# Bench cobot cell for jetting food paste

**Buyer and need**
- A public food-technology institute, which buys by tender, places dots of seafood paste on rice by hand and can't repeat its results.
- It wants a dispensing workcell: a six-axis collaborative arm with a jet valve, on a base that stands on a bench.

**Volume and price**
- The arm becomes our mid-priced catalogue model, 600 a year. The cell around it is a single build and will be rearranged.

**Targets**
- Payload 2 kg, tool included; reach 625 mm; joints at 135°/s.
- Return to a taught point within 0.1 mm.
- Dots anywhere on the sample plate; purging into a cup beside it.
- Arm at most 15 kg, for one fitter; whole cell at most 35 kg.
- All that stands on the bench fits 900 × 700 mm.
- After a stop or power cut, the arm holds its load.
- A clear rear screen takes a 100 N push at its top edge.
- The sample stays warm.
- The tender asks for long repair support: any joint drive can be exchanged with hand tools.

**Must fit**
- Tool face to ISO 9409-1-50-4-M6.
- The institute's piezo jet valve (0.5 kg, two Ø4.4 mm leads, paste at 2 bar) and its controller.
- Glass sample plates, 92 × 116 × 10 mm; a 60 ml cup.
- A guarded radiant lamp, 100 V, 100 W, 200 mm long.
- A bench that may be drilled for M6 bolts.
- Our control cabinet below the bench: 48 V DC, 250 W at most, EtherCAT.

**Surroundings**
- Indoors, 10 to 35 °C, people alongside, splashes, wiped with a damp cloth.

**Maker**
- We machine, assemble and test. Regular suppliers cover sheet metal, plastics and rubber, forging, casting, profiles, printing, springs, electronics, bearings, drives and finishing.

---

**What 2 kg at 625 mm asks of each joint**

I size for the arm straight and level. The payload alone gives 2 × 9.81 × 0.625 = 12.3 N m at the shoulder, J2. I estimate the links beyond it as 2.4 kg at 0.20 m, 1.7 kg at 0.43 m, 1.0 kg at 0.55 m and 1.3 kg at 0.625 m, which adds 25 N m. J2 therefore holds about 37.5 N m, the elbow J3 about 16 and J4 about 4. J5 and J6 see less. J1 is vertical and only accelerates.

The lengths follow from the reach: 280 mm upper arm, 225 mm forearm and 120 mm wrist make 625 mm to the last axis.

**Gears without backlash**

A return within 0.1 mm at 625 mm leaves 0.16 mrad. A planetary gear with 5 arcminutes of play would let the tool move 0.9 mm, so it loses. I take strain wave gears of 100:1 with built-in crossed roller bearings, and an encoder on both motor and output.

Three sizes cover six joints:

| Joints | Gear size | Rated / peak | Motor | Brake |
|---|---|---|---|---|
| J1, J2 | 20 | 40 / 82 N m | 0.6 N m | 0.8 N m |
| J3 | 17 | 24 / 54 N m | 0.35 N m | 0.5 N m |
| J4 to J6 | 14 | 7.8 / 25 N m | 0.12 N m | 0.15 N m |

At 70% gear efficiency the motors still give 42, 24.5 and 8.4 N m at the outputs. They turn at 2,250 rpm for 135°/s. One size everywhere would be simpler to stock, but size 20 gear, motor and brake weigh 1,340 g against 525 g. Three of them in the wrist would add 13.5 N m at J2, and 51 N m is beyond its rating.

**A drive that comes out in one piece**

The tender wants exchangeable drives. Building gear and motor straight into each casting saves parts, but then bearings and magnets are fitted inside the arm. I build each joint as a cartridge, wired and tested on the bench, then screwed in from the seam between two links. This costs no diameter: the size 20 gear is Ø80 and the motor housing behind it only Ø64. The gear sets the barrels at Ø90, Ø78 and Ø67 to 68.

Motor housings and carriers are turned from 6061, since they are round and need close bores. The rotor shafts are steel with ground seats. Gears, motors, brakes, bearings and seals are bought.

**Hollow links, closed against twist**

The links lie side by side, so the load also twists them. An open channel under a cover would be weak in torsion. Upper arm and forearm therefore have a 4 mm wall under their covers, which closes them into tubes between the barrels.

Milling the upper arm from solid would start from a 364 × 90 × 78 mm block of 6.9 kg, and a cutter can't reach behind that wall. At 600 a year I choose gravity die casting in A356 with sand cores, about 4 mm walls, and milled seats.

The shoulder needs one extra piece. Its closed top hides most of the screws into J1's output, so a turned hub is screwed on first and the shoulder drops over it.

**Covers that open the way a driver points**

Each wrist joint pair needs access along two axes. The two wrist caps are L-shaped, so one cap opens both. Covers and caps are moulded in PC-ABS. Brass limiters take the screws' force and set the 1 mm foam gasket to 0.7 mm. On the upper arm's cover, the farthest screw is 186 mm from the fixed ones; PC-ABS moves there by about 0.3 mm against aluminium over 30 °C. The limiters' slots allow 0.6 mm each way.

**Wires inside, valve leads outside**

Power and EtherCAT run from joint to joint through Ø9 mm tubes on the axes, held on both sides of each joint so that only the free length twists. The valve's two leads can't join them: 4.4 + 4.4 = 8.8 mm, and the lined bore is 8.4 mm. They hang in loops behind the forearm, with the air tube beside one of them. The price is travel: in this cell the safety controller limits J1 to −30 to 90°, J3 to 45 to 150°, and J5 and J6 to ±90°, among others.

**An arm on rails, not on sheet**

The base is a single build that will be rearranged, so a welded frame loses to slotted aluminium extrusion. Two cross rails lie under the arm's foot. Its M6 bolts pass through the 5 mm deck into nuts in those rails, so the deck is clamped and doesn't carry the arm's moment in bending.

Weight alone won't hold the cell. J1 can turn with 82 N m, while friction gives about 0.3 × 234 N × 0.3 m = 21 N m. Four brackets inside the frame take M6 bolts from below the bench.

**Sample, lamp and valve want the same place**

The glass plate drops between two acetal corner blocks with sloped lead-ins. A lamp straight above it would block the valve, which works 7 to 8 mm over the glass with the wrist on top. I hang the lamp behind the plate, on its own upright. Its front edge is 42 mm behind the glass, so much of its heat misses the sample.

The valve's adapter is printed in PETG, as only one is needed. Plastic creeps under screws, so metal sleeves carry the clamping force, and a turned ring centres it on the flange.

**Assembly and service**

Cartridges are built first. The arm then grows outward: cartridge, harness, next link, and covers last. Frame, deck and posts are built apart, and strips close all but one of their open slots; the arm is set on two dowels and bolted down, then come tool, screen and lamp. To change J2 or J3, open the covers on both sides of the joint, unplug the wires, take off everything beyond that joint as one unit, and unscrew the cartridge from the seam. At J1 the shoulder's screws lie under its band, and the plugs behind the foot's lid, so the arm comes off the deck first. In the wrist each drive hides the screws of the one before it, so the wrist comes apart from the tool inward.

**Check against the brief**

- Payload 2 kg: not shown yet. J2 needs 37.5 of its 40 N m by estimate, and about 38 with the wrist bent so that the tool points outward. That is too close for estimated masses: the links must be weighed, and lightened if J2 needs more than 40. A 2 kg load on top of the valve would need just over 40.
- Reach: met by the arm itself, 625 mm to the last axis. In this cell the limit of 45° on J3 shortens it to about 590 mm.
- 135°/s: met on power for single joints (J2 takes 40 × 2.36 / 0.7 = 135 of the 250 W, before the motor's own losses), but in this cell the speed cap for work beside people may keep them slower. All six at rated torque and full speed would need 127 N m × 2.36 rad/s = 300 W before losses, so the controller slows such moves to stay within 250 W, less what the heating mat draws.
- 0.1 mm: to be tested.
- Plate and cup: met by joint angles; the nearest plate corner folds the elbow to about 144° of the allowed 150°. Clearance to the lamp is to be tested.
- Mass: met by estimate, arm 11 of 15 kg, cell 26.5 of 35 kg.
- Bench space: met, about 756 × 574 of 900 × 700 mm with both control boxes.
- Holding: met on torque; J2's brake holds 0.8 × 100 = 80 N m against 38. The drop before it bites is to be tested.
- Screen: missed as modelled. Each post's screw sees about 1.6 kN, or twice that with the push at one end. The 2 mm sheet would give about 200 mm in bending alone, so a rail along its top must be added, and the screen then tested; the model has no such rail.
- Warm sample: missed, because of the lamp's place. A heating mat with a thermostat must go under the work plate, on which the glass lies, with insulation below the mat, or the aluminium deck draws off the heat. The institute has to name the sample's temperature first; from it the mat's power has to be worked out, which comes off the arm's share of the 250 W. Mat and insulation also need room in height, as the valve works only 7 to 8 mm over the glass. The model that follows doesn't have the mat, and this holds up the cell's release.
- Exchangeable drives: met, though J4 comes out only after J6 and J5.
- Tool face, valve, sample plate, cup, lamp, cabinet supply and bench bolts: met, with four M6 on Ø50 and a Ø31.5 recess, two M4 each for valve and lamp, 0.4 mm of play for the plate, a Ø40.4 hole for the cup's Ø38 foot, 5.2 A at 48 V, and M6 threads in the brackets. A bought regulator, 0 to 7 bar, gives the paste its 2 bar.
- Splashes and wiping: to be tested. Seams and covers are sealed. Open slots in the frame would collect dirt, so silicone strips close all but one of those that deck, bench and screen leave open. The strips are flat and 1.2 mm thick, because eight screw heads end only 1.5 mm under the rails' outer faces. That leaves no room for barbs, so the strips are bonded in with silicone; whoever rearranges the cell cuts them out and bonds in new ones. Round these heads and in the open ends of the rails some dirt can still gather. The left post's inner slot has no strip, since the upper arm could strike it there if J2 were moved outside the cell's limits; this slot has to be brushed out.
- 10 to 35 °C: not shown. There is no fan, so the drives' heat at 35 °C has to be worked out, then tested.
- Work beside people: to be tested. Contact is sensed from motor current, without torque sensors. One joint alone can move the tool at 2.36 rad/s × 0.625 m = 1.5 m/s, so the safety controller caps the speed at what measured contact forces allow, which may lengthen the cycle. The cell isn't released before these forces are measured and the cap is set.
- Price: not costed; the arm's cost at 600 a year must be worked out before release.

Two more points remain. There are no hard stops, so only software limits protect the harness; each joint's overrun at full speed must be measured before release, and the limits set to allow for it. At the ends of a whole wrist turn the valve leads would bend on an estimated 11 to 16 mm, too tight for daily use, which is another reason for the joint limits.

design.py (build123d, millimetres) builds the pieces and their assembly, and ends with product, the parts list, where each made piece names the folder of its shop programs. Its other words: bodies: what moves as one, the first standing still; joins: how the copies of a body hold; joints: a tree, each at 0 in the pose drawn; after: joints that move first; couples: gears, screws, belts and cables; order: each copy with the way it comes from, and how far; show: about six seconds of the product at work; stands: false if it is held, hung or bolted down; mounted: what a wall, door or bench holds; beside: lies by the product; yearly: how many are made in a year; spec: the ratings, loads, sizes and flows of such a product; drives: what moves each axis; tools: tool points with their payload; unit: two parts of one bought reducer or screw; harnesses: wires and cables with their ends, holds and runs, cut to length. Part 1 of 5:

FILE: design.py
"""Cobot dispensing workcell: a six-axis arm (2 kg, 625 mm) with a piezo jet valve, on a base of slotted extrusion."""

import math
from functools import cache
from typing import NamedTuple

from build123d import *


# ---------------------------------------------------------------- Axes
SHOULDER_HEIGHT = 223.4  # mounting face to J2
UPPER_LENGTH = 280  # J2 to J3
FORE_LENGTH = 225  # J3 to J4
WRIST_OFFSET = 117.5  # J1 to J5, along J4
WRIST_LENGTH = 120  # J4 to J6
FLANGE_REACH = 88  # J5 to the flange face
TURN, LEAN, FOLD = 16.5, 15, 135.5  # J1, J2 and J3; J4 and J5 keep the nozzle plumb and the valve square to the base
POSE = (TURN, LEAN, FOLD, 180 - LEAN - FOLD, -TURN, 0)
TRAVEL = (360, 180, 156, 360, 360, 360)  # each way from the upright arm
CELL_LIMITS = ((-30, 90), (0, 60), (45, 150), (-30, 120), (-90, 90), (-90, 90))  # set in the safety controller for this cell, which stops the arm at them
JOINT_SPEED = 135

# ---------------------------------------------------------------- Skin
BASE_D, ELBOW_D, WRIST_D, HAND_D = 90, 78, 67, 68  # the barrels
CAST_WALL, CORE_STOCK = 4, 0.05
COVER_WALL, CAP_WALL = 3, 2.5  # fluted covers, plain caps
SEAM = 1  # gap between two links
CAP_GAP, GASKET_T = 0.7, 1  # between a cover and the milled rim of its casting; the foam tape in it, free
TICK_L, TICK_W, TICK_DEPTH, TICK_BACK = 6, 1, 0.3, 4.5  # a joint's zero mark; from the rim to its middle

FOOT_HEIGHT, PLINTH_HEIGHT = 128, 18
FOOT_ROWS = [(PLINTH_HEIGHT, 58, 4), (30, 53, 3.2), (45, 49.5, 2.6), (62, 47, 2.2), (82, 45.7, 2.05), (105, 45.1, 2), (FOOT_HEIGHT, BASE_D / 2, 2)]  # z, half width, fullness
FOOT_BOLT_SQUARE, FOOT_BOLT_SEAT, FOOT_RECESS_D = 82, 14.5, 11
FOOT_FLOOR, FOOT_MOUTH_D = 9, 90
LID_D, LID_T, LID_REBATE, LID_CIRCLE = 106, 1, 3, 97
BASE_SOCKET_Z, BASE_SOCKET_FLAT, BASE_SOCKET_WALL = 17, 54, 7
SOCKET_FLANGE, SOCKET_FLANGE_T, SOCKET_FLANGE_R, SOCKET_SCREW_SQUARE, SOCKET_ROOM = 20, 2, 3, 15, 0.5
HEAT_PAD, HEAT_PAD_AT, DUMP_PITCH = (38, 14, 3.5), (11.5, -16), 12.5  # under the three braking resistors, drawn free
BASE_BOARD_D, BASE_BOARD_CIRCLE, CLINCH_D, CLINCH_H = 84, 74, 4.2, 3  # on the lid
FOOT_DOWEL_D, FOOT_DOWEL_CIRCLE, FOOT_DOWEL_ANGLES = 5, 119, (58, 212)  # it fits one way only
DOWEL_TRAVEL = 0.4  # each way along a dowel's slot
BAND_WIDTH, BAND_T, BAND_WALL, BAND_STRETCH = 6.4, 1.5, 1.8, 0.018  # BAND_T is the depth of its groove

J2_SEAM, J3_SEAM, J4_SEAM, J5_SEAM, J6_SEAM = 56, 46.5, 71, 64, 46.5  # from J1, J1, J5, J4 and J5
UPPER_SEAT, FORE_SEAT = 125, 8.5  # the covers' seats, to the left and to the right of J1
UPPER_CROWN, FORE_CROWN = 35, 23  # height of each cover
UPPER_BELLY, FORE_BELLY = (-45, -37), (-42, -37)  # the white side under the seat, at the near and the far joint
UPPER_ENDS, FORE_ENDS = (36, 33), (28, 25)  # radius of each cover's ends
ARMPIT_R = 10
SHOULDER_CORNER = (6, 32)  # inner and outer radius
WRIST_CORNER = (10, 15)
HAND_BACK, HAND_EDGE_R, HAND_BLEND_R = 58, 5, 11

# The line at which each cap parts from its housing, seen from the side: x, z and a corner radius.
SHOULDER_CAP_SEAT, WRIST_CAP_SEAT, HAND_CAP_SEAT = 15, 9, -48
SHOULDER_CAP_LINE = [(SHOULDER_CAP_SEAT, 70), (SHOULDER_CAP_SEAT, -45, 10), (70, -47), (70, 70)]
WRIST_CAP_LINE = [(39.5, 60), (36.8, WRIST_CAP_SEAT, 6), (-1, WRIST_CAP_SEAT, 8), (-3, -35, 10), (-60, -35), (-60, 60)]
HAND_CAP_LINE = [(HAND_CAP_SEAT, 60), (HAND_CAP_SEAT, -5, 8), (19, -8, 10), (19, -60), (-85, -60), (-85, 60)]
SHOULDER_RIM_SIDE, WRIST_RIM_SIDE, HAND_RIM_SIDE = (-1, -1), (1, -1), (1, 1)  # the way from each line to the housing's rim
WRIST_NECK_R, HAND_NECK_R, NECK_FLATS = WRIST_D / 2 - CAP_WALL - 0.7, HAND_D / 2 - CAP_WALL - 0.3, 48  # what reaches past the rim under a cap

# Cover screws on their seats: x, y, and the direction in which the boss joins the wall.
SHOULDER_SCREWS = [(x, 33 * side, 90 * side) for x in (4, -29) for side in (1, -1)]
UPPER_SCREWS = [(-31, 0, 180), *((x, y * side, way * side) for x, y, way in ((28, 36, 90), (155, 33, 90), (306, 20, 40)) for side in (1, -1))]
FORE_SCREWS = [(-25, 0, 180), *((x, y * side, way * side) for x, y, way in ((25, 29, 90), (130, 26.5, 90), (241, 22.5, 55)) for side in (1, -1))]
WRIST_SCREWS = [(x, y * side, way * side) for x, y, way in ((22, 21, 90), (-13, 21.5, 120)) for side in (1, -1)]
LIGHT_RING_D, LIGHT_RING_BORE, LIGHT_RING_T = 57, 46, 1
LIGHT_R = (LIGHT_RING_D + LIGHT_RING_BORE) / 4
HAND_SCREWS = [(LIGHT_R * math.cos(math.radians(a)), LIGHT_R * math.sin(math.radians(a)), a) for a in (-56, 0, 56)]  # under the light ring
BOSS_FLOOR, LUG_DEPTH = 2, 12
SHELF_DEPTH, SHELF_FLATS = 7, 55  # the wrist's shelves, and the width over both where they reach past the rim
LIMITER_L, LIMITER_OUT, LIMITER_HEAD_T = 3.5, 1.5, 0.5  # the brass sleeve round a cover's screw, and how far it stands out of its boss
COVER_GROWTH = 0.6  # each way along a long cover, from its middle screws

# Flutes: stations along the cover with the depth of the cut, and each flute's place across at those stations.
FLUTE_R = 16
FLUTE_DEPTHS = (-1.2, 0.6, 1.2, 1.2, 1.2, 0.6, -1.2)
FLUTE_WAVE = (0, 0.9, 1.2, 0, -1.2, -0.9, 0)
FLUTE_LANES = (-2.5, -1.5, -0.5, 0.5, 1.5, 2.5)
SHOULDER_FLUTES = (-42, 36, 9.4, 7.6)  # from, to, pitch at each end
UPPER_FLUTES = (-22, 300, 10.6, 9)
FORE_FLUTES = (-20, 246, 9.2, 7.6)

BUTTON_D, BUTTON_FLANGE_D, BUTTON_SQUEEZE, BUTTON_BEAD = 13, 18, 0.3, 0.4
STEM_LIFT = 2.3  # above the board, 0.4 clear of the switch
BUTTON_BOARD, BUTTON_BOARD_DEPTH, BUTTON_SCREW_Y = (15, 56), 8.5, 15

# ISO 9409-1-50-4-M6
FLANGE_D, FLANGE_RECESS_D, FLANGE_RECESS_DEPTH, FLANGE_CIRCLE, FLANGE_DOWEL = 63, 31.5, 6, 50, 6
FLANGE_T, FLANGE_PROUD, FLANGE_HOUSING_END = 9, 6, 34
FLANGE_SCREW_CIRCLE, FLANGE_ROOM_D, TOOL_TIE = 55, 49, (11.5, 2)
TOOL_SOCKET_Z, TOOL_SOCKET_FLAT, TOOL_FLAT_BACK = -14.5, 32.6, 7

# ---------------------------------------------------------------- Joint cartridges
# A cartridge's z runs from the gear's output face to the drive board.
SHAFT_D, SHAFT_BORE, MAGNET_SEAT_D, COLLAR_D, SHAFT_FLATS = 15, 11, 17.5, 19.5, 13.6
SHAFT_END_D = 13  # under the wave generator and the motor's encoder ring
CLIP_GROOVE_D, CLIP_GROOVE_W, CLIP_T, CLIP_MARGIN = 12.4, 1.1, 1, 1.4  # DIN 471, 13
SNAP_GROOVE_D, SNAP_RING_D = 14.4, 17  # SW 15, a ring without lugs, as thick as the circlip
CAM_W, GEAR_SPIGOT, CUP_GAP = 6.4, 2.5, 0.5
TAIL_BUSH_L, NOSE_GAP = 6, 0.5
TUBE_D, TUBE_BORE, LINER_D, LINER_BORE = 10, 9, 8.8, 8.4
JOURNAL_D = 9.94  # the tube as ground, h6: 0.08 of play in the tail bush, which closes to 10.02 as it is pressed in
SEAL_D, SEAL_W, SEAL_BACK_D, SEAL_BACK_T = 23, 3, 20.5, 0.8
WAVE_GAP = 0.6  # for the wave washer before the front bearing
BEARING_LIP_T, RETAINER_D, RETAINER_T = 1, 44, 1  # the two sides of the rear bearing's clamp
PLATE_T = 3  # the flanges of front carrier and motor housing
OUTPUT_T, OUTPUT_HUB_D, PILOT_DEPTH = 2, 14, 1.5
CABLE_HOLE_D, BUSH_BORE = 14, 12.4
SPOT_FACE = 1  # cast skin on a link's web, cut away under each screw
TIE_SINK = 1.5  # of the two screws that keep a cartridge together
SEAT_T = 7.5  # the ring in a housing to which a cartridge is screwed
POST_CIRCLE = 37  # brake screws and board standoffs
LOW_POST, HIGH_POST, POST_STUD = 5, 7, 3
THIN_BOARD, THICK_BOARD, SMALL_BOARD_D, LARGE_BOARD_D, BOARD_HOLE_D = 1, 1.6, 44, 54, 9
NOTCH_W, NOTCH_DEPTH = 8, 4
WINDING_HEAD, STATOR_STEP = 3, 1
RING_D, RING_T, RING_MAGNET_T, RING_SLEEVE = 30, 3.4, 0.6, 2.4  # encoder rings
READER_H, AIR_GAP = 0.9, 0.4  # each ring is set on a feeler over its own reader
MOTOR_RING_FLOAT, OUTPUT_RING_FLOAT = 0.6, 1.2  # how far each can slide for that; the lengths before them add up to 0.45 and 0.95 at worst
READER_R = 11.25  # between a ring's master and nonius tracks
MAST_BORE, MAST_COLLAR_D, MAST_BUSH_L = 6.8, 12.4, 2.4
MAST_H, MAST_W, MAST_T, MAST_Y, MAST_TIES = 10.5, 5, 2, 3.6, (4, 9.5)  # on a drive board; the heights of the ties for the wires that leave and that come
PLAY, GLUE, PRESS, TIGHT, RUBBER_FIT = 0.04, 0.06, 0.02, 0.01, 0.3  # on diameter; TIGHT is that of a k5 bearing seat or an m6 dowel
HUB_PLAY = 0.25  # of the brake disc, which floats on the shaft's flats
CLOSE = 0.01  # of the H6/h5 pilots that centre the rotor in the gear
LIP_T, LIP_SQUEEZE = 0.35, 0.12
LEAD_IN = 0.4
HUB_D = 74  # the shoulder's hub, with radial screws under the band


class Cartridge(NamedTuple):
    size: int  # of the strain wave gear
    gear_d: float
    gear_length: float
    cup_length: float
    bolt_circle: float
    bolt: int
    bolts: int
    race_d: float
    out_circle: float
    out_screw: int
    out_length: int
    web: float  # of the link on the output
    can_d: float
    stator_d: float
    stator_length: float
    rotor_d: float
    bearing: tuple  # name, outside, width, inner ring's outside
    brake_d: float
    brake_length: float
    board_d: float
    torque: tuple  # N m: joint rated, joint peak (the less of gear and motor), motor rated, brake
    grams: tuple  # gear, its output race, motor, brake

    bore = property(lambda c: c.gear_d + 2.5)
    bolt_seat = property(lambda c: c.gear_length - 12)
    seat = property(lambda c: c.gear_length + 2 * PLATE_T)
    pilot_d = property(lambda c: c.out_circle + 2 * c.out_screw + 2)
    flex_d = property(lambda c: round(c.size * 2.54, 1))
    spigot_d = property(lambda c: round(c.flex_d) + 3)
    nose_d = property(lambda c: c.race_d + 9.5)
    carrier_at = property(lambda c: c.gear_length - GEAR_SPIGOT)
    cup_end = property(lambda c: c.carrier_at - CUP_GAP)
    cup_at = property(lambda c: c.cup_end - c.cup_length)
    cam_at = property(lambda c: c.cup_end - CAM_W)
    washer_at = property(lambda c: c.carrier_at + SEAL_W + SEAL_BACK_T)
    front_bearing = property(lambda c: c.washer_at + WAVE_GAP)
    stator_at = property(lambda c: c.front_bearing + c.bearing[2] + 0.6)
    core_end = property(lambda c: c.stator_at + c.stator_length - WINDING_HEAD)
    rear_wall = property(lambda c: c.stator_at + c.stator_length + 1)
    rear_bearing = property(lambda c: c.rear_wall + BEARING_LIP_T)
    lip_d = property(lambda c: c.bearing[1] - 2.5)
    retainer_at = property(lambda c: c.rear_bearing + c.bearing[2])
    brake_at = property(lambda c: c.retainer_at + RETAINER_T)
    back = property(lambda c: c.brake_at + c.brake_length)
    encoder_at = property(lambda c: c.back + LOW_POST)
    drive_at = property(lambda c: c.encoder_at + THIN_BOARD + HIGH_POST)
    motor_ring_at = property(lambda c: c.encoder_at - READER_H - AIR_GAP - RING_T)
    output_ring_at = property(lambda c: c.encoder_at + THIN_BOARD + READER_H + AIR_GAP)
    tube_length = property(lambda c: c.output_ring_at + RING_T + 0.2)
    lead_r = property(lambda c: c.stator_d / 2 - 2.5)


LARGE = Cartridge(20, 80, 41, 29, 72, 4, 8, 52, 38, 5, 16, 8, 64, 60, 20, 35, ("6902", 28, 7, 19.2), 56, 12, LARGE_BOARD_D, (40, 82, 0.6, 0.8), (820, 160, 330, 190))
MEDIUM = Cartridge(17, 68, 37, 26.5, 62, 3, 8, 44, 30, 4, 14, 6, 55, 50, 19, 29, ("6802", 24, 5, 17.9), 50, 11, LARGE_BOARD_D, (24, 54, 0.35, 0.5), (560, 90, 210, 135))
SMALL = Cartridge(14, 58, 32, 23.5, 52, 3, 6, 36, 24, 3, 10, 4.5, 45, 40, 14, 24, ("6802", 24, 5, 17.9), 44, 10, SMALL_BOARD_D, (7.8, 25, 0.12, 0.15), (340, 40, 95, 90))


class Joint(NamedTuple):
    cartridge: Cartridge
    seam: float  # from the output face
    barrel_d: float
    housed: Location  # the cartridge in the link that holds it
    driven: Location  # the same in the link that it turns


def frame(origin, z, x):
    return Plane(origin, x, z).location


J1_OUTPUT = 140  # above the mounting face
J2_PROUD, J3_PROUD, J4_PROUD, J5_PROUD, J6_PROUD = 42, 22, 30, 21, 13  # how far each gear reaches past its seam
J1 = Joint(LARGE, J1_OUTPUT - FOOT_HEIGHT - SEAM / 2, BASE_D, frame((0, 0, J1_OUTPUT), (0, 0, -1), (1, 0, 0)), frame((0, 0, J1_OUTPUT - SHOULDER_HEIGHT), (0, 0, -1), (1, 0, 0)))
J2 = Joint(LARGE, J2_PROUD, BASE_D, frame((-J2_SEAM - J2_PROUD, 0, 0), (1, 0, 0), (0, 0, 1)), frame((0, 0, J2_SEAM + J2_PROUD - UPPER_SEAT), (0, 0, -1), (1, 0, 0)))
J3 = Joint(MEDIUM, J3_PROUD, ELBOW_D, Pos(UPPER_LENGTH, 0, J3_SEAM - J3_PROUD - UPPER_SEAT), frame((0, 0, J3_PROUD - J3_SEAM - FORE_SEAT), (0, 0, -1), (1, 0, 0)))
J4 = Joint(SMALL, J4_PROUD, WRIST_D, Pos(FORE_LENGTH, 0, J4_SEAM - J4_PROUD - WRIST_OFFSET - FORE_SEAT) * Rot(0, 0, 180), frame((J4_SEAM - J4_PROUD, 0, 0), (1, 0, 0), (0, 0, 1)))
J5 = Joint(SMALL, J5_PROUD, WRIST_D, frame((0, 0, -J5_SEAM - J5_PROUD), (0, 0, 1), (-1, 0, 0)), frame((0, 0, WRIST_LENGTH - J5_SEAM - J5_PROUD), (0, 0, 1), (-1, 0, 0)))
J6 = Joint(SMALL, J6_PROUD, HAND_D, frame((J6_SEAM + SEAM / 2 + J6_PROUD, 0, 0), (-1, 0, 0), (0, 0, -1)), frame((0, 0, J6_SEAM + SEAM / 2 + J6_PROUD - FLANGE_REACH), (0, 0, -1), (1, 0, 0)))
JOINTS = (J1, J2, J3, J4, J5, J6)

# ---------------------------------------------------------------- Tool; x from the flange face, z up
ADAPTER_T, ADAPTER_TAB_T, ADAPTER_TAB_W, ADAPTER_DROP, ADAPTER_SCREW_SEAT = 9, 5, 48, 51, 4
VALVE_W, VALVE_T, VALVE_H, VALVE_TOP = 49, 22, 84, 14
VALVE_SCREW_Z, VALVE_DOWEL_Z, VALVE_SCREW_SEAT = (6, -42), (-6, -31), 4.5
SLEEVE_D, SLEEVE_HEAD_D, SLEEVE_HEAD_T = {4: 6, 6: 8}, {4: 9, 6: 10.5}, 1
CENTRING_BORE, CENTRING_IN, CENTRING_OUT, DOWEL_BUSH_D, DOWEL_BUSH_L = 26, 2.6, 5, 9, 6
PRINT_GLUE = 0.2  # on diameter, where a print or a moulding is bonded
NOZZLE_X, INLET_X, CARRIER_L, CARRIER_T, ORIFICE = 39, 64, 70, 10, 0.3  # from the valve's back
RESERVOIR_D, RESERVOIR_H, INLET_H = 13, 24, 14
LUER_D, LUER_L, LUER_PITCH = 7.8, 5, 2.5
SHIELD_W, SHIELD_H, SHIELD_T, SHIELD_TOP, SHIELD_Y, SHIELD_LEGS = 79, 57, 1.5, -24, -26, (14, 16)
SHIELD_TAB_W, SHIELD_TAB_H = 7, 14  # bent out at the top of the right leg
SHIELD_SCREW_Y, SHIELD_SCREW_Z, SHIELD_NOTCH, SHIELD_RELIEF = -17.5, (-37, -46), 8, 3
LEAD_D, LEAD_X = 4.4, (28, 38)
HOSE_D = 4
AIR_TUBE_D, REDUCER_D, REDUCER_LEG = 2, 8, 10  # the fine tube that takes the air on along the first lead
INLINE_D, INLINE_L, INLINE_NECK = 17, 88, 1.2
INLINE_X, INLINE_LEAN, INLINE_AT = 70, 6, ((-50, -16), (-49, 2.5))  # on the forearm
CLIP_X, CLIP_W, CLIP_WALL, CLIP_GRIP = 6, 8, 1.4, 0.1  # CLIP_X is from the connectors' middle; its rings are CLIP_GRIP closer than what is pushed into them
CLIP_FOOT_L = 44  # under the connectors
CLIP_BEAD = 0.3  # high, inside each connector's ring
REDUCER_AT, RETURN_AT = (-41, -28), ((-35, 13.5), (-28.5, 20))  # the leads come back up behind the connectors
LEAD_EYES = (LEAD_D + AIR_TUBE_D + 0.2, LEAD_D + 0.2)  # for the lead with the air tube, and for the other
LEAD_SLIT = 0.7 * LEAD_D  # through which a lead is pushed into its eye
GUIDE_AT, GUIDE_WAY, GUIDE_PITCH = (-5, -22.5, 23.5), (-0.5, 0.55, 0.67), 8  # where the leads leave the forearm's cover
TIE_MOUNT_X, POST_MOUNT_Z = 158, 90  # on the upper arm, on the left post
TIE_SLOT = (5, 1.6)
SHOULDER_MOUNT_X, SCREEN_MOUNT = -5, (-150, 298)  # at the ends of the slack for J1

# ---------------------------------------------------------------- Cell
GRID, SLOT_W, SLOT_LIP, PORT_D = 20, 6.2, 1.8, 4.2  # 20-series extrusion, slot 6
STRIP_T = 1.2  # of the strips that close open slots; the screw heads in the rails end 1.5 under the face
BASE_W, BASE_DEPTH, RAIL_H, DECK_T = 600, 400, 80, 5
DECK = RAIL_H + DECK_T
DECK_R, PLATE_R, EDGE_BREAK = 1, 1.5, 0.5  # corners and upper edges of deck and work plate
FRONT_RAIL_L = 566
CROSS_RAIL_L = BASE_W / 2 - 1.5 * GRID  # under the arm
RAIL_X = (GRID / 2 - BASE_W / 2, 0, BASE_W / 2 - GRID / 2)
RAIL_SCREW_Z = (GRID / 2, RAIL_H - GRID / 2)
DECK_SCREW_Y = (130, 362)
ANGLE_LEG, ANGLE_W, ANGLE_T, ANGLE_HOLE, BENCH_BOLT, BENCH_ANGLE_Y = 40, 20, 5, 30, 6, (52, 348)  # brackets inside the frame
ARM_AT = (-105, 285)
POST_H, POST_Y = 320, BASE_DEPTH - GRID / 2
SCREEN_T, SCREEN_H, SCREEN_BEND_R, SCREEN_SCREW_Z = 2, 316, 2, (198, 300)
PLATE_SIZE, PLATE_AT, PLATE_INSET = (255, 300, 12), (144.5, 187), 13
STAGE_SIZE, STAGE_AT, STAGE_CORNER_R = (92, 116, 10), (137, 176), 3
BLOCK_SIZE, BLOCK_H, BLOCK_NOTCH, BLOCK_LEAD_IN = (32, 24), 14, (5, 19), (4, 30)  # the lead-in's depth and angle
TRAY_SIZE, TRAY_AT, TRAY_SCREWS = (102, 100, 6), (-97, 90), ((-44, -42), (44, -10))
CUP_AT, CUP_D, CUP_FOOT_D, CUP_H = (-70, 112), 52, 38, 54
HOOD_L, HOOD_W, HOOD_LOW, HOOD_WALL, HOOD_EDGE_R = 60, 76, 27, 2.5, 3.5
HOOD_PEAK, HOOD_PEAK_L = 68, 20  # before its tip is rounded
LAMP_AT, LAMP_L, LAMP_W, LAMP_H = (47, 320, 212), 200, 88, 49  # behind the stage, clear of the valve
LAMP_VENTS, LAMP_VENT_PITCH, GUARD_DROP = 20, 6.9, 26
LAMP_END_CAP, LAMP_SEAM, LAMP_RIM_SCREW_X = 12, 0.6, (21, 41)
STAND_AT, STAND_BAR, STAND_H = (-10, 337.5), (12, 25), 160
CORD_CLAMP_AT, CORD_CLAMP_SIZE, CORD_EYE = (-31, 340), (28, 14, 22), (-8, 7)
BRACKET_L, BRACKET_W, BRACKET_T, BRACKET_Z, BRACKET_END = 56, 24, 5, 233, 16
CONTROLLER_AT, CONTROLLER_SIZE, CONTROLLER_TILT, CONTROLLER_BASE_W = (-378, 92), (130, 168, 122), 14, 142
STOP_AT, STOP_SIZE, STOP_KNURLS = (-291, -118), (45, 72, 45), 48
REGULATOR_AT, REGULATOR_TURN, REGULATOR_ROLL, REGULATOR_Z = (-294, 242), -15, 35, 29  # the face of its bonnet; the height of its axis
REGULATOR_BODY, REGULATOR_L, REGULATOR_NECK, REGULATOR_FLUTES = 40, 44, 25, 12
AIR_VALVE_AT, AIR_VALVE_LEANS, AIR_VALVE_D, AIR_VALVE_L, AIR_VALVE_NECK = (-38, 20), (20, 50), 22, 28, 18  # beside the regulator, on the same foot
REGULATOR_FOOT_T, REGULATOR_FOOT_L, REGULATOR_FOOT_X, REGULATOR_SCREWS = 2, 20, (-2, 23), ((6, -14), (17, -14))
LEAD_CLAMP_AT, LEAD_CLAMP_SIZE, LEAD_CLAMP_R = (-246, 356), (26, 26, 32), 12


# ================================================================ Features that many pieces share
PITCH = {2: 0.4, 2.5: 0.45, 3: 0.5, 4: 0.7, 5: 0.8, 6: 1, 8: 1, 10: 1, 12: 1, 18: 1, 25: 1.5, 30: 1.5}  # from M8 on, the fine threads of sockets and fittings
CLEARANCE = {2: 2.4, 2.5: 2.9, 3: 3.4, 4: 4.5, 5: 5.5, 6: 6.6}
REAM_RUN_OUT = 0.6
HEAD_D = {2: 3.8, 2.5: 4.5, 3: 5.5, 4: 7, 5: 8.5, 6: 10}
DOWN = (Align.CENTER, Align.CENTER, Align.MAX)
UP = (Align.CENTER, Align.CENTER, Align.MIN)
FLIP = Rot(180, 0, 0)


class Holes(NamedTuple):
    """Like holes, each going down the z axis of its place. kind: drilled, blind, flat, reamed, "reamed blind", sunk, tapped or "tapped through"."""

    places: list
    d: float
    depth: float
    kind: str = "drilled"

    def at(self, location):
        return self._replace(places=[location * place for place in self.places])


def drill(*groups):
    for places, d, depth, kind in groups:
        with Locations(*places):
            if kind == "sunk":
                Cone(d / 2 - depth, d / 2, depth, align=DOWN, mode=Mode.SUBTRACT)
            else:
                Cylinder(d / 2, depth, align=DOWN, mode=Mode.SUBTRACT)
            if kind == "tapped":
                Cylinder((d - PITCH[d]) / 2, depth + 2 * PITCH[d], align=DOWN, mode=Mode.SUBTRACT)
            if kind == "reamed blind":
                Cylinder(round(d - 0.2, 1) / 2, depth + REAM_RUN_OUT, align=DOWN, mode=Mode.SUBTRACT)


def circle(count, across, z, start=0, facing=1):
    """Places on a bolt circle that look along +z (facing 1) or -z."""
    return [Rot(0, 0, start + 360 * k / count) * Pos(across / 2, 0, z) * (FLIP if facing < 0 else Pos()) for k in range(count)]


def spots(across, z, angles, facing=1):
    """The same at uneven angles."""
    return [circle(1, across, z, angle, facing)[0] for angle in angles]


def radial(count, r, z, start=0):
    return [Rot(0, 0, start + 360 * k / count) * Pos(r, 0, z) * Rot(0, 90, 0) for k in range(count)]


def outline(points, plane=Plane.XY):
    """A face through (x, y) corners; a third number rounds that corner."""
    with BuildSketch() as sketch:
        with BuildLine():
            Polyline(*[p[:2] for p in points], close=True)
        make_face()
        for p in points:
            if len(p) > 2:
                fillet(sketch.vertices().sort_by_distance(p[:2])[0], p[2])
    face = sketch.sketch.face()
    return plane * (face if face.normal_at().Z > 0 else -face)


def section(*points):
    """Half the section of a round piece through (diameter, z) corners; a third number chamfers that corner."""
    corners = [Vector(p[0] / 2, p[1]) for p in points]
    path = []
    for k, (p, corner) in enumerate(zip(points, corners)):
        beside = (corners[k - 1], corners[(k + 1) % len(corners)])
        path += [corner + (other - corner).normalized() * p[2] for other in beside] if len(p) > 2 else [corner]
    return outline([(v.X, v.Y) for v in path], Plane.XZ)


def make_ring(outside, bore, height, z=0, edge=0):
    broken = (edge,) if edge else ()
    with BuildPart() as ring:
        revolve(section(*[(*p, *broken) for p in ((bore, z), (outside, z), (outside, z + height), (bore, z + height))]), Axis.Z)
    return ring.part


def limb(rows):
    """A smooth tube with bends, symmetric about the XZ plane. A row is an elliptical section: its (x, z) on the inside and on the
    outside of the bends, and its width; the rows between the ends are mitres, with the inner and the outer radius of their bend."""
    rows = [(Vector(a[0], 0, a[1]), Vector(b[0], 0, b[1]), *rest) for a, b, *rest in rows]
    arc = [1, math.sqrt(0.5), 1]

    def bend_end(mitre, neighbour):
        inner, outer, width, inner_r, outer_r = mitre
        a, b = neighbour[0] - inner, neighbour[1] - outer
        return inner + a.normalized() * inner_r, outer + b.normalized() * outer_r, width + (neighbour[2] - width) * (inner_r + outer_r) / (a.length + b.length)

    def quarter(row, k):
        middle, u, v = (row[0] + row[1]) / 2, (row[1] - row[0]) / 2, Vector(0, row[2] / 2, 0)
        a, b = (u, v, -u, -v, u)[k : k + 2]
        return [middle + a, middle + a + b, middle + b]

    spans, last = [], rows[0]
    for before, mitre, after in zip(rows, rows[1:], rows[2:]):
        spans += [[last, bend_end(mitre, before)], [bend_end(mitre, before), mitre, bend_end(mitre, after)]]
        last = spans[-1][-1]
    spans.append([last, rows[-1]])
    skin = [Face.make_bezier_surface([quarter(row, k) for row in span], [[a * b for a in arc] for b in (arc if len(span) == 3 else (1, 1))]) for span in spans for k in range(4)]
    ends = [Face(Wire([Edge.make_bezier(*quarter(row, k), weights=arc) for k in range(4)])) for row in (rows[0], rows[-1])]
    return Solid(Shell(skin + ends))


def elbow_body(d, down, out, corner, wall=0, flare=0):
    """Two barrels, along -z and +x, that meet in a bend; flare widens the first toward its end, as draft."""
    r = d / 2 - wall
    return limb([((r + flare, -down), (-r - 1.6 * flare, -down), 2 * (r + flare)), ((r, -r), (-r, r), 2 * r, corner[0] + wall, corner[1] - wall), ((out, -r), (out, r), 2 * r)])


def link_body(length, barrels, seams, belly, crown, ends, wall=0):
    """An arm along x with a barrel down from each end."""
    a, b = (d / 2 - wall for d in barrels)
    return limb([
        ((a, seams[0]), (-a, seams[0]), 2 * a),
        ((a, belly[0] + wall), (-a, crown - wall), 2 * a, ARMPIT_R + wall, ends[0] - wall),
        ((length - b, belly[1] + wall), (length + b, crown - wall), 2 * b, ARMPIT_R + wall, ends[1] - wall),
        ((length - b, seams[1]), (length + b, seams[1]), 2 * b),
    ])


def cap_zone(line, shift=(0, 0)):
    """All that lies on a cap's side of its parting line."""
    with BuildPart() as zone:
        extrude(outline([(x + shift[0], z + shift[1], *r) for x, z, *r in line], Plane.XZ), amount=70, both=True)
    return zone.part


def opening(line, side, stock=0):
    """All that lies beyond a housing's rim; the casting has stock on it."""
    return cap_zone(line, [(CAP_GAP - stock) * way for way in side])


def neck(r, length):
    """What stands in that opening; its flats let the cutter reach the rim's corners."""
    with BuildPart() as boss:
        with BuildSketch():
            Circle(r)
            Rectangle(2 * r + 2, NECK_FLATS, mode=Mode.INTERSECT)
        extrude(amount=length)
    return boss.part


class Slot(NamedTuple):
    """A milled slot, down from its place and along that place's x; travel is each way from the middle."""

    place: Location
    width: float
    travel: float
    depth: float

    def room(self):
        return tongue(self.width, 2 * self.travel, -self.depth).moved(self.place * Pos(-self.travel, 0))


def zero_tick(joint, angle, side=1):
    """Engraved beside the seam, on the link that houses the joint (side 1) or the one that it turns."""
    link = joint.housed if side > 0 else joint.driven
    place = link * radial(1, joint.barrel_d / 2 + TICK_DEPTH, joint.seam + side * (SEAM / 2 + TICK_BACK), angle)[0]
    return Slot(place, TICK_W, (TICK_L - TICK_W) / 2, 2 * TICK_DEPTH)


class Cover(NamedTuple):
    """How a cover is screwed down: its seat (z is the way it lifts off), the screws' places on it, their size and length."""

    seat: Location
    spots: list
    screw: float
    length: float
    located: bool = True  # by a limiter round each screw
    fixed: tuple = ()  # a long cover is located at these screws; its other limiters stand in slots, so that it can shrink and grow
    shelf: float = 0  # from the seat to its underside, if the threads go through one

    def places(self, z=0):
        return [self.seat * Pos(x, y, z) * Rot(0, 0, way) for x, y, way in self.spots]

    hole_d = property(lambda c: c.screw + 2 * COVER_GROWTH if c.fixed else CLEARANCE[c.screw])
    limiter_d = property(lambda c: c.hole_d + c.screw / 2)
    pocket_d = property(lambda c: round(c.limiter_d + (0.3 if c.fixed else 0.2), 1))
    lug_d = property(lambda c: c.limiter_d + 3.7)
    recess_d = property(lambda c: c.limiter_d + 1.1)
    screw_seat = property(lambda c: LIMITER_L - LIMITER_OUT if c.located else BOSS_FLOOR)

    def holes(self):
        """The limiters stand on the machined floors of their pockets, and so set the gasket's squeeze."""
        thread = (self.shelf, "tapped through") if self.shelf else (self.length - self.screw_seat + 1, "tapped")
        return [Holes(self.places(), self.pocket_d, LIMITER_OUT, "flat"), Holes(self.places(), self.screw, *thread)]

    def slots(self):
        return [Slot(self.seat * Pos(x, y), self.pocket_d, COVER_GROWTH, LIMITER_OUT) for k, (x, y, _) in enumerate(self.spots) if k not in self.fixed]


SHOULDER_CAP = Cover(frame((SHOULDER_CAP_SEAT, 0, 0), (1, 0, 0), (0, 0, 1)), SHOULDER_SCREWS, 3, 8)
UPPER_COVER = Cover(Pos(0, 0, CAP_GAP), UPPER_SCREWS, 3, 8, fixed=(3, 4))
FORE_COVER = Cover(Pos(0, 0, CAP_GAP), FORE_SCREWS, 3, 8, fixed=(3, 4))
WRIST_CAP = Cover(Pos(0, 0, WRIST_CAP_SEAT), WRIST_SCREWS, 2, 8, shelf=SHELF_DEPTH)
HAND_CAP = Cover(frame((HAND_CAP_SEAT, 0, 0), (-1, 0, 0), (0, 0, 1)), HAND_SCREWS, 2, 8)


def tongue(width, reach, height, taper=0):
    """A boss that runs out along +x into a wall."""
    with BuildPart() as boss:
        with BuildSketch():
            with Locations((reach / 2, 0)):
                SlotCenterToCenter(reach, width)
        extrude(amount=height, taper=taper)
    return boss.part


def lugs(cover, depth=LUG_DEPTH, drop=0):
    """The cast lugs into which a cover's screws go."""
    return [tongue(cover.lug_d, 16, -depth).moved(place) for place in cover.places(-drop)]


def cover_room(room, cover):
    """The hollow of a moulded cover, less its screw bosses and their ribs."""
    with BuildPart() as hollow:
        add(room)
        with Locations(*cover.places()):
            Cone(cover.recess_d / 2 + 1.5, cover.recess_d / 2 + 2.1, 34, align=UP, mode=Mode.SUBTRACT)
        add([tongue(2.6, 16, -34, taper=0.6).moved(place) for place in cover.places(34)], mode=Mode.SUBTRACT)
    return hollow.part


def make_limiter(cover):
    """It takes the screw's preload to the casting, and its head only holds the cover against the foam. Set hot; the knurl is drawn as a plain oversize"""
    tip, knurl, head, boss_end = cover.limiter_d, cover.limiter_d + 4 * PRESS, cover.recess_d - 0.1, -cover.screw_seat
    with BuildPart() as limiter:
        revolve(section((cover.hole_d, -LIMITER_L), (tip, -LIMITER_L), (tip, boss_end), (knurl, boss_end), (knurl, -LIMITER_HEAD_T), (head, -LIMITER_HEAD_T), (head, 0), (cover.hole_d, 0)), Axis.Z)
    return limiter.part


def recesses(cover):
    """The drafted wells for a cover's screws."""
    hole, floor = (cover.limiter_d, cover.screw_seat - LIMITER_HEAD_T) if cover.located else (cover.hole_d, cover.screw_seat)
    with BuildPart() as well:
        revolve(section((0, 0), (hole, 0), (hole, floor), (cover.recess_d, floor), (cover.recess_d + 1, 38), (0, 38)), Axis.Z)
    return [well.part.moved(place) for place in cover.places()]


def fluted(body, seat, flutes):
    """A body with six shallow waves scooped along its crown."""
    start, end, first_pitch, last_pitch = flutes
    down = Plane(seat).z_dir * -1
    with BuildPart() as waved:
        add(body)
        for k, lane in enumerate(FLUTE_LANES):
            centres = []
            for i, (depth, wave) in enumerate(zip(FLUTE_DEPTHS, FLUTE_WAVE)):
                t = 0.5 + (i / (len(FLUTE_DEPTHS) - 1) - 0.5) * (1 - 0.03 * lane**2)
                above = (seat * Pos(start + (end - start) * t, lane * (first_pitch + (last_pitch - first_pitch) * t) + wave * (1, -0.6, 1.2)[k % 3], 80)).position
                point, normal = body.find_intersection_points(Axis(above, down))[0]
                centres.append(point + normal * (FLUTE_R - depth - 0.15 * wave * (-1) ** k))
            ways = [centres[min(i + 1, len(centres) - 1)] - centres[max(i - 1, 0)] for i in range(len(centres))]
            planes = [Plane(centre, Plane(seat).y_dir.cross(way) * -1, way) for centre, way in zip(centres, ways)]
            loft([Face(Wire.make_circle(FLUTE_R, plane)) for plane in planes], mode=Mode.SUBTRACT)
    return waved.part


def moulded_cover(outside, room, cover, zone):
    with BuildPart() as shell:
        add(outside)
        add(zone, mode=Mode.INTERSECT)
        add(room, mode=Mode.SUBTRACT)
        add(recesses(cover), mode=Mode.SUBTRACT)
    return shell.part


def make_gasket(outside, inside, line, shift):
    """Foam tape along a cover's rim, drawn free"""
    with BuildPart() as tape:
        add(outside)
        add(inside, mode=Mode.SUBTRACT)
        add(cap_zone(line, [GASKET_T * side for side in shift]), mode=Mode.INTERSECT)
        add(cap_zone(line), mode=Mode.SUBTRACT)
    return tape.part


def seat_plug(joint):
    """The stretch of a housing's barrel that is left solid, to be bored for the cartridge."""
    return Solid.make_cylinder(joint.barrel_d / 2 - 1, joint.cartridge.seat + SEAT_T - joint.seam + 5, Plane.XY.offset(joint.seam - 5)).moved(joint.housed)


def seat_bore(joint):
    c, mouth = joint.cartridge, joint.seam + SEAM / 2
    with BuildPart() as bore:
        revolve(section((0, mouth), (c.bore + 2 * LEAD_IN, mouth), (c.bore, mouth + LEAD_IN), (c.bore, c.seat), (c.can_d, c.seat, LEAD_IN), (c.can_d, c.seat + SEAT_T), (0, c.seat + SEAT_T)), Axis.Z)
    return bore.part.moved(joint.housed)


def bolt_places(c, z):
    return circle(c.bolts, c.bolt_circle, z, 180 / c.bolts, -1)


def seat_holes(joint):
    c = joint.cartridge
    return [Holes(bolt_places(c, c.seat), c.bolt, SEAT_T, "tapped through").at(joint.housed)]


def cup_plug(joint):
    """The stretch of a link's barrel that is left solid, to be bored into a cup over the gear."""
    depth = OUTPUT_T + joint.cartridge.web + SPOT_FACE
    return Solid.make_cylinder(joint.barrel_d / 2 - 0.2, joint.seam + depth + 5, Plane.XY.offset(-depth)).moved(joint.driven)


def cup_bore(joint):
    c, mouth, floor = joint.cartridge, joint.seam - SEAM / 2, PILOT_DEPTH - OUTPUT_T
    with BuildPart() as bore:
        revolve(section((0, mouth), (c.bore + 2 * LEAD_IN, mouth), (c.bore, mouth - LEAD_IN), (c.bore, floor), (c.pilot_d, floor), (c.pilot_d, -OUTPUT_T),
                        (CABLE_HOLE_D, -OUTPUT_T), (CABLE_HOLE_D, -OUTPUT_T - c.web - SPOT_FACE), (0, -OUTPUT_T - c.web - SPOT_FACE)), Axis.Z)
    return bore.part.moved(joint.driven)


def output_places(c, z, facing):
    return circle(6, c.out_circle, z, 30, facing)


def dowel_place(c, z, facing):
    return circle(1, c.out_circle, z, 180, facing)


def cup_holes(joint):
    c = joint.cartridge
    return [Holes(output_places(c, -OUTPUT_T, 1), CLEARANCE[c.out_screw], c.web + SPOT_FACE).at(joint.driven),
            Holes(dowel_place(c, -OUTPUT_T, 1), 3 + PLAY, c.web + SPOT_FACE, "reamed").at(joint.driven)]


def spot_faces(joint):
    c = joint.cartridge
    return Holes(output_places(c, -OUTPUT_T - c.web - SPOT_FACE, -1), HEAD_D[c.out_screw] + 1.5, SPOT_FACE, "flat").at(joint.driven)


# ================================================================ Foot
def squircle(z, half, fullness):
    turns = [k * math.pi / 16 for k in range(32)]
    reach = [half / (abs(math.cos(t)) ** fullness + abs(math.sin(t)) ** fullness) ** (1 / fullness) for t in turns]
    return Face(Wire([Edge.make_spline([Vector(r * math.cos(t), r * math.sin(t), z) for r, t in zip(reach, turns)], periodic=True, parameters=list(range(33)))]))


FOOT_BOLTS = circle(4, FOOT_BOLT_SQUARE * math.sqrt(2), FOOT_BOLT_SEAT, 45)
LID_SCREWS = circle(4, LID_CIRCLE, LID_REBATE, 20, -1)
BASE_SOCKET = radial(1, BASE_SOCKET_FLAT, BASE_SOCKET_Z, 180)[0]
EARTH_STUD = Rot(0, 0, 225) * Pos(41, 0, 24) * FLIP
FOOT_RECESSES = Holes([place * Pos(0, 0, 40) for place in FOOT_BOLTS], FOOT_RECESS_D, 40, "flat")
FOOT_UNDER_HOLES = [Holes([place * Pos(0, 0, -FOOT_BOLT_SEAT) * FLIP for place in FOOT_BOLTS], CLEARANCE[6], FOOT_BOLT_SEAT),
                    Holes(LID_SCREWS, 3, FOOT_FLOOR - LID_REBATE, "tapped through")]
EARTH_HOLE = Holes([EARTH_STUD], 4, 8, "tapped")
FOOT_DOWELS = spots(FOOT_DOWEL_CIRCLE, 0, FOOT_DOWEL_ANGLES, -1)  # one in a hole, the other in a slot that points at it
FOOT_DOWEL_HOLE = Holes(FOOT_DOWELS[:1], FOOT_DOWEL_D + 2 * TIGHT, 5.5, "reamed blind")
FOOT_DOWEL_SLOT = Slot(frame(FOOT_DOWELS[1].position, (0, 0, -1), FOOT_DOWELS[0].position - FOOT_DOWELS[1].position), FOOT_DOWEL_HOLE.d, DOWEL_TRAVEL, FOOT_DOWEL_HOLE.depth)
FOOT_TICK = zero_tick(J1, 90)
BASE_BOARD_SCREWS = circle(3, BASE_BOARD_CIRCLE, 0)
SOCKET_SCREWS = circle(4, SOCKET_SCREW_SQUARE * math.sqrt(2), 0, 45)
BASE_SOCKET_HOLES = [Holes([BASE_SOCKET], 12.2, BASE_SOCKET_WALL), Holes(SOCKET_SCREWS, 2.5, 4.8, "tapped").at(BASE_SOCKET)]


@cache
def foot_body():
    with BuildPart() as body:
        loft([squircle(*row) for row in FOOT_ROWS])
        extrude(body.faces().sort_by(Axis.Z)[0], amount=PLINTH_HEIGHT)
    return body.part


@cache
def foot_room():
    with BuildPart() as room:
        loft([squircle(z - (PLINTH_HEIGHT - FOOT_FLOOR) * (z == PLINTH_HEIGHT), half - CAST_WALL - (z < 40) / 2, fullness) for z, half, fullness in FOOT_ROWS])
        add(seat_plug(J1), mode=Mode.SUBTRACT)
        for place in FOOT_BOLTS:
            add(tongue(FOOT_RECESS_D + 2 * CAST_WALL, 16, 60).moved(place * Pos(0, 0, -FOOT_BOLT_SEAT)), mode=Mode.SUBTRACT)
        add(tongue(10, 16, -13).moved(EARTH_STUD), mode=Mode.SUBTRACT)
        with Locations(BASE_SOCKET * Pos(0, 0, -BASE_SOCKET_WALL)):
            Box(24, 22, 16, align=UP, mode=Mode.SUBTRACT)
    return room.part


def make_foot():
    with BuildPart() as foot:
        add(foot_body())
        add([foot_room(), seat_bore(J1)], mode=Mode.SUBTRACT)
        Cylinder(FOOT_MOUTH_D / 2, FOOT_FLOOR, align=UP, mode=Mode.SUBTRACT)
        Cylinder(LID_D / 2 + 0.3, LID_REBATE, align=UP, mode=Mode.SUBTRACT)
        with BuildSketch(Plane(BASE_SOCKET)):  # the pocket for the socket's flange
            RectangleRounded(SOCKET_FLANGE + 2 * SOCKET_ROOM, SOCKET_FLANGE + 2 * SOCKET_ROOM, SOCKET_FLANGE_R + SOCKET_ROOM)
        extrude(amount=5, mode=Mode.SUBTRACT)
        add([FOOT_DOWEL_SLOT.room(), FOOT_TICK.room()], mode=Mode.SUBTRACT)
        drill(*seat_holes(J1), *FOOT_UNDER_HOLES, *BASE_SOCKET_HOLES, FOOT_RECESSES, EARTH_HOLE, FOOT_DOWEL_HOLE)
    return foot.part


def make_foot_lid():
    with BuildPart() as lid:
        with BuildSketch():
            Circle(LID_D / 2)
            with Locations(*[(place.position.X, place.position.Y) for place in LID_SCREWS]):
                Circle(CLEARANCE[3] / 2, mode=Mode.SUBTRACT)
            with Locations(*BASE_BOARD_SCREWS):
                Circle(CLINCH_D / 2, mode=Mode.SUBTRACT)
        extrude(amount=LID_T)
    return lid.part


def make_clinch_standoff():
    """Its clinching head is drawn as a plain oversize"""
    return make_ring(CLINCH_D + 4 * PRESS, 2.5, CLINCH_H + LID_T, -CLINCH_H - LID_T)


def make_base_board():
    with BuildPart() as board:
        with BuildSketch():
            Circle(BASE_BOARD_D / 2)
            with Locations(*BASE_BOARD_SCREWS):
                Circle(1.35, mode=Mode.SUBTRACT)
        extrude(amount=THICK_BOARD)
    return board.part


def make_heat_pad():
    """It leads the braking resistors' heat from the board to the lid, and so to the foot."""
    with BuildPart() as pad:
        Box(*HEAT_PAD, align=UP)
    return pad.part


def make_band(d):
    """An elastic band beside a seam; drawn free, smaller than its groove."""
    bore = round((d - 2 * BAND_T) * (1 - BAND_STRETCH), 1)
    with BuildPart() as band:
        revolve(section((bore + 0.1, 0), (bore + 2 * BAND_WALL + 0.1, 0), (bore + 2 * BAND_WALL - 0.1, BAND_WIDTH), (bore - 0.1, BAND_WIDTH)), Axis.Z)
    return band.part


# ================================================================ Shoulder; the origin is where J1 meets J2, and the cap looks along +x
SHOULDER_RIM = FOOT_HEIGHT + 0.5 - SHOULDER_HEIGHT
SKIRT_END, SKIRT_D = SHOULDER_RIM - 3.5, LARGE.bore - 3.5
HUB_TOP = J1_OUTPUT + OUTPUT_T + LARGE.web - SHOULDER_HEIGHT
HUB_LEDGE_D, HUB_LEDGE_T = 56, 5
HUB_DOWEL = circle(1, 65, HUB_TOP, 90)[0]  # the pilot centres the shoulder; one dowel in a radial slot clocks it and carries J1's torque
LEDGE_HOLE = Holes([HUB_DOWEL * FLIP], 6, HUB_LEDGE_T, "reamed")
HUB_SLOT = Slot(HUB_DOWEL * Pos(2.5, 0), LEDGE_HOLE.d + 2 * TIGHT, 2.5 + DOWEL_TRAVEL, 5.5)  # open to the rim
HUB_SCREWS, SKIRT_PLACES, HUB_PLACES = (radial(10, r, SHOULDER_RIM + BAND_WIDTH / 2) for r in (BASE_D / 2 - BAND_T - 1.15, BASE_D / 2 - BAND_T, HUB_D / 2))
SKIRT_HOLES = [Holes([place * Pos(0, 0, BAND_T) for place in SKIRT_PLACES], 7, BAND_T + 1, "blind"), Holes(SKIRT_PLACES, 9, 2.8, "sunk"), Holes(SKIRT_PLACES, CLEARANCE[3], 7)]
HUB_BORE = LARGE.nose_d + 1.5
HUB_RIM_HOLES = Holes(HUB_PLACES, 3, (HUB_D - HUB_BORE) / 2 + 0.1, "tapped through")


def shoulder_body(wall=0, stock=0):
    return elbow_body(BASE_D, stock - SKIRT_END, J2_SEAM - SEAM / 2 + stock, SHOULDER_CORNER, wall).rotate(Axis.Z, 180)

@cache
def shoulder_room(stock=0):
    with BuildPart() as room:
        add(shoulder_body(CAST_WALL))
        split(bisect_by=Plane.XY.offset(HUB_TOP + HUB_LEDGE_T))
        add([seat_plug(J2), *lugs(SHOULDER_CAP, LUG_DEPTH + stock, -stock)], mode=Mode.SUBTRACT)
    return room.part


def make_shoulder():
    groove_d, groove_top = BASE_D - 2 * BAND_T, SHOULDER_RIM + BAND_WIDTH
    with BuildPart() as shoulder:
        add(shoulder_body())
        add(opening(SHOULDER_CAP_LINE, SHOULDER_RIM_SIDE), mode=Mode.SUBTRACT)
        add([shoulder_room(), seat_bore(J2)], mode=Mode.SUBTRACT)
        revolve(section((SKIRT_D, SKIRT_END), (SKIRT_D, SHOULDER_RIM), (groove_d, SHOULDER_RIM), (groove_d, groove_top), (BASE_D + 4, groove_top), (BASE_D + 4, SKIRT_END)), Axis.Z, mode=Mode.SUBTRACT)
        revolve(section((0, SKIRT_END), (HUB_D + 2 * LEAD_IN, SKIRT_END), (HUB_D, SKIRT_END + LEAD_IN), (HUB_D, HUB_TOP), (HUB_LEDGE_D, HUB_TOP),
                        (HUB_LEDGE_D, HUB_TOP + HUB_LEDGE_T), (0, HUB_TOP + HUB_LEDGE_T)), Axis.Z, mode=Mode.SUBTRACT)
        drill(*seat_holes(J2), *SHOULDER_CAP.holes(), *SKIRT_HOLES, LEDGE_HOLE)
    return shoulder.part


def make_shoulder_hub():
    face = HUB_TOP - LARGE.web
    with BuildPart() as hub:
        revolve(section((LARGE.pilot_d, face - PILOT_DEPTH, LEAD_IN), (HUB_BORE, face - PILOT_DEPTH), (HUB_BORE, SKIRT_END, LEAD_IN), (HUB_D - 2 * CLOSE, SKIRT_END, LEAD_IN),
                        (HUB_D - 2 * CLOSE, HUB_TOP, 0.8), (CABLE_HOLE_D, HUB_TOP, 1), (CABLE_HOLE_D, face), (LARGE.pilot_d, face)), Axis.Z)
        add(HUB_SLOT.room(), mode=Mode.SUBTRACT)
        drill(*cup_holes(J1), HUB_RIM_HOLES)
    return hub.part


@cache
def shoulder_cap_form():
    return fluted(shoulder_body(), SHOULDER_CAP.seat, SHOULDER_FLUTES), cover_room(shoulder_body(COVER_WALL), SHOULDER_CAP), SHOULDER_CAP, cap_zone(SHOULDER_CAP_LINE)


def make_shoulder_cap():
    return moulded_cover(*shoulder_cap_form())


def make_shoulder_gasket():
    return make_gasket(shoulder_body(0.4), shoulder_body(2.4, 1), SHOULDER_CAP_LINE, SHOULDER_RIM_SIDE)


def make_skirt_seal():
    """Rubber on a steel ring, pressed onto the shoulder's skirt with the allowance of DIN 3760; its lip runs in the foot's bore"""
    bore, back, lip = SKIRT_D - RUBBER_FIT, SKIRT_D + 1.8, LARGE.bore + 2 * LIP_SQUEEZE
    with BuildPart() as seal:
        revolve(section((bore, -3.2), (back, -3.2), (lip, -1.3), (lip - LIP_T, -1), (back, -2.3), (back, 0), (bore, 0)), Axis.Z)
    return seal.part


# ================================================================ Upper arm and forearm; x along the link, z = 0 the cover's seat
def seat_line(length):
    return [(-75, CAP_GAP), (length + 70, CAP_GAP), (length + 70, 60), (-75, 60)]


ROOFS = {"Upper arm": (54, 246), "Forearm": (46, 196)}  # from, to
SADDLES = {"Upper arm": (105, 200), "Forearm": (85, 160)}
SADDLE_H, SADDLE_FOOT_T, SADDLE_SCREW_Y = 8, 2, 8
SADDLE_EYE_D, SADDLE_EYE_Z = 2.8, 5.6


def roof(name):
    """The wall under the cover that closes an arm into a tube between its barrels."""
    start, end = ROOFS[name]
    with BuildPart() as wall:
        extrude(outline([(start, -CAST_WALL, 2), (end, -CAST_WALL, 2), (end, 60), (start, 60)], Plane.XZ), amount=60, both=True)
    return wall.part


def saddle_holes(name):
    return Holes([Pos(x, SADDLE_SCREW_Y) for x in SADDLES.get(name, ())], 3, CAST_WALL, "tapped through")


def make_wire_saddle():
    """The wires are pushed into its eye through a slit."""
    with BuildPart() as saddle:
        Box(8, 8, SADDLE_H, align=UP)
        with Locations((0, SADDLE_SCREW_Y)):
            Box(8, 8, SADDLE_FOOT_T, align=UP)
            Cylinder(CLEARANCE[3] / 2, SADDLE_FOOT_T, align=UP, mode=Mode.SUBTRACT)
        with Locations((0, 0, SADDLE_EYE_Z)):
            Cylinder(SADDLE_EYE_D / 2, 8, rotation=(0, 90, 0), mode=Mode.SUBTRACT)
            Box(8, 1, SADDLE_H, align=UP, mode=Mode.SUBTRACT)
    return saddle.part


def upper_body(wall=0, stock=0):
    seams = (J2_SEAM - UPPER_SEAT + SEAM / 2 - stock, J3_SEAM - UPPER_SEAT + SEAM / 2 - stock)
    return link_body(UPPER_LENGTH, (BASE_D, ELBOW_D), seams, UPPER_BELLY, UPPER_CROWN, UPPER_ENDS, wall)


def upper_room(stock=0):
    with BuildPart() as room:
        add(upper_body(CAST_WALL))
        add([cup_plug(J2), seat_plug(J3), roof("Upper arm")], mode=Mode.SUBTRACT)
        add(lugs(UPPER_COVER, LUG_DEPTH + stock, -stock), mode=Mode.SUBTRACT)
    return room.part


def make_upper_arm():
    with BuildPart() as arm:
        add(upper_body())
        split(bisect_by=Plane.XY, keep=Keep.BOTTOM)
        add([upper_room(), cup_bore(J2), seat_bore(J3)], mode=Mode.SUBTRACT)
        add([slot.room() for slot in UPPER_COVER.slots()], mode=Mode.SUBTRACT)
        drill(*cup_holes(J2), spot_faces(J2), *seat_holes(J3), *UPPER_COVER.holes(), saddle_holes("Upper arm"))
    return arm.part


@cache
def upper_arm_cover_form():
    return fluted(upper_body(), UPPER_COVER.seat, UPPER_FLUTES), cover_room(upper_body(COVER_WALL), UPPER_COVER), UPPER_COVER, cap_zone(seat_line(UPPER_LENGTH))


def make_upper_arm_cover():
    return moulded_cover(*upper_arm_cover_form())


def fore_body(wall=0, stock=0):
    seams = (-J3_SEAM - FORE_SEAT + SEAM / 2 - stock, J4_SEAM - WRIST_OFFSET - FORE_SEAT + SEAM / 2 - stock)
    return link_body(FORE_LENGTH, (ELBOW_D, WRIST_D), seams, FORE_BELLY, FORE_CROWN, FORE_ENDS, wall)


def fore_room(stock=0):
    with BuildPart() as room:
        add(fore_body(CAST_WALL + CORE_STOCK * (stock > 0)))
        add([cup_plug(J3), seat_plug(J4), roof("Forearm")], mode=Mode.SUBTRACT)
        add(lugs(FORE_COVER, LUG_DEPTH + stock, -stock), mode=Mode.SUBTRACT)
    return room.part


def make_forearm():
    with BuildPart() as arm:
        add(fore_body())
        split(bisect_by=Plane.XY, keep=Keep.BOTTOM)
        add([fore_room(), cup_bore(J3), seat_bore(J4)], mode=Mode.SUBTRACT)
        add([slot.room() for slot in FORE_COVER.slots()], mode=Mode.SUBTRACT)
        drill(*cup_holes(J3), spot_faces(J3), *seat_holes(J4), *FORE_COVER.holes(), saddle_holes("Forearm"))
    return arm.part


@cache
def forearm_cover_form():
    return fluted(fore_body(), FORE_COVER.seat, FORE_FLUTES), cover_room(fore_body(COVER_WALL), FORE_COVER), FORE_COVER, cap_zone(seat_line(FORE_LENGTH))


def make_forearm_cover():
    return moulded_cover(*forearm_cover_form())


def make_arm_gasket(body, length):
    return make_gasket(body(0.4), body(2.4, 1), seat_line(length), (0, -1))


# ================================================================ Wrist (J4 along +x, J5 down) and hand (J5 up, J6 along +x)
WRIST_TICK, HAND_TICKS = zero_tick(J5, 90), [zero_tick(J5, 270, -1), zero_tick(J6, 270)]
WRIST_NECK, HAND_NECK = J4.driven * Pos(0, 0, -OUTPUT_T - SMALL.web - SPOT_FACE), J6.housed * Pos(0, 0, SMALL.seat + SEAT_T) * FLIP


def wrist_body(wall=0, stock=0, flare=0):
    return elbow_body(WRIST_D, J5_SEAM - SEAM / 2 + stock, J4_SEAM - SEAM / 2 + stock, WRIST_CORNER, wall, flare)


def wrist_shelves(stock):
    """A shelf along each side carries the cap's two screws."""
    (front, y_front, _), (back, y_back, _) = WRIST_SCREWS[0], WRIST_SCREWS[2]
    with BuildPart() as shelves:
        plan = [(front + 4, y_front - 3.5), (front + 6, 31), (-3, 31), (-6, 27), (back - 1.5, y_back + 3.2, 2), (back - 4.3, y_back - 1, 2), (back, y_back - 4.5, 2), (-5, 23), (11, 23), (front - 3, y_front - 3.5)]
        extrude(outline(plan, Plane.XY.offset(WRIST_CAP_SEAT - SHELF_DEPTH)), amount=SHELF_DEPTH - CAP_GAP + stock)
        mirror(about=Plane.XZ)
    return shelves.part


@cache
def wrist_room(stock=0):
    """With the opening under the cap."""
    with BuildPart() as room:
        add(wrist_body(CAST_WALL))
        add([cup_plug(J4), seat_plug(J5), wrist_shelves(stock)], mode=Mode.SUBTRACT)
        add(opening(WRIST_CAP_LINE, WRIST_RIM_SIDE, stock))
        between_flats = Box(WRIST_D, SHELF_FLATS, WRIST_D, mode=Mode.PRIVATE)
        add([neck(WRIST_NECK_R, 10).moved(WRIST_NECK), wrist_shelves(stock) & between_flats], mode=Mode.SUBTRACT)
    return room.part


def make_wrist_housing():
    with BuildPart() as wrist:
        add(wrist_body())
        add([wrist_room(), cup_bore(J4), seat_bore(J5), WRIST_TICK.room()], mode=Mode.SUBTRACT)
        drill(*cup_holes(J4), spot_faces(J4), *seat_holes(J5), *WRIST_CAP.holes())
    return wrist.part


@cache
def wrist_cap_form():
    flare = 0.7  # draft on the skirt
    return wrist_body(flare=flare), cover_room(wrist_body(CAP_WALL, flare=flare), WRIST_CAP), WRIST_CAP, cap_zone(WRIST_CAP_LINE)


def make_wrist_cap():
    return moulded_cover(*wrist_cap_form())


def make_wrist_gasket():
    return make_gasket(wrist_body(0.3), wrist_body(1.8, 1), WRIST_CAP_LINE, WRIST_RIM_SIDE)
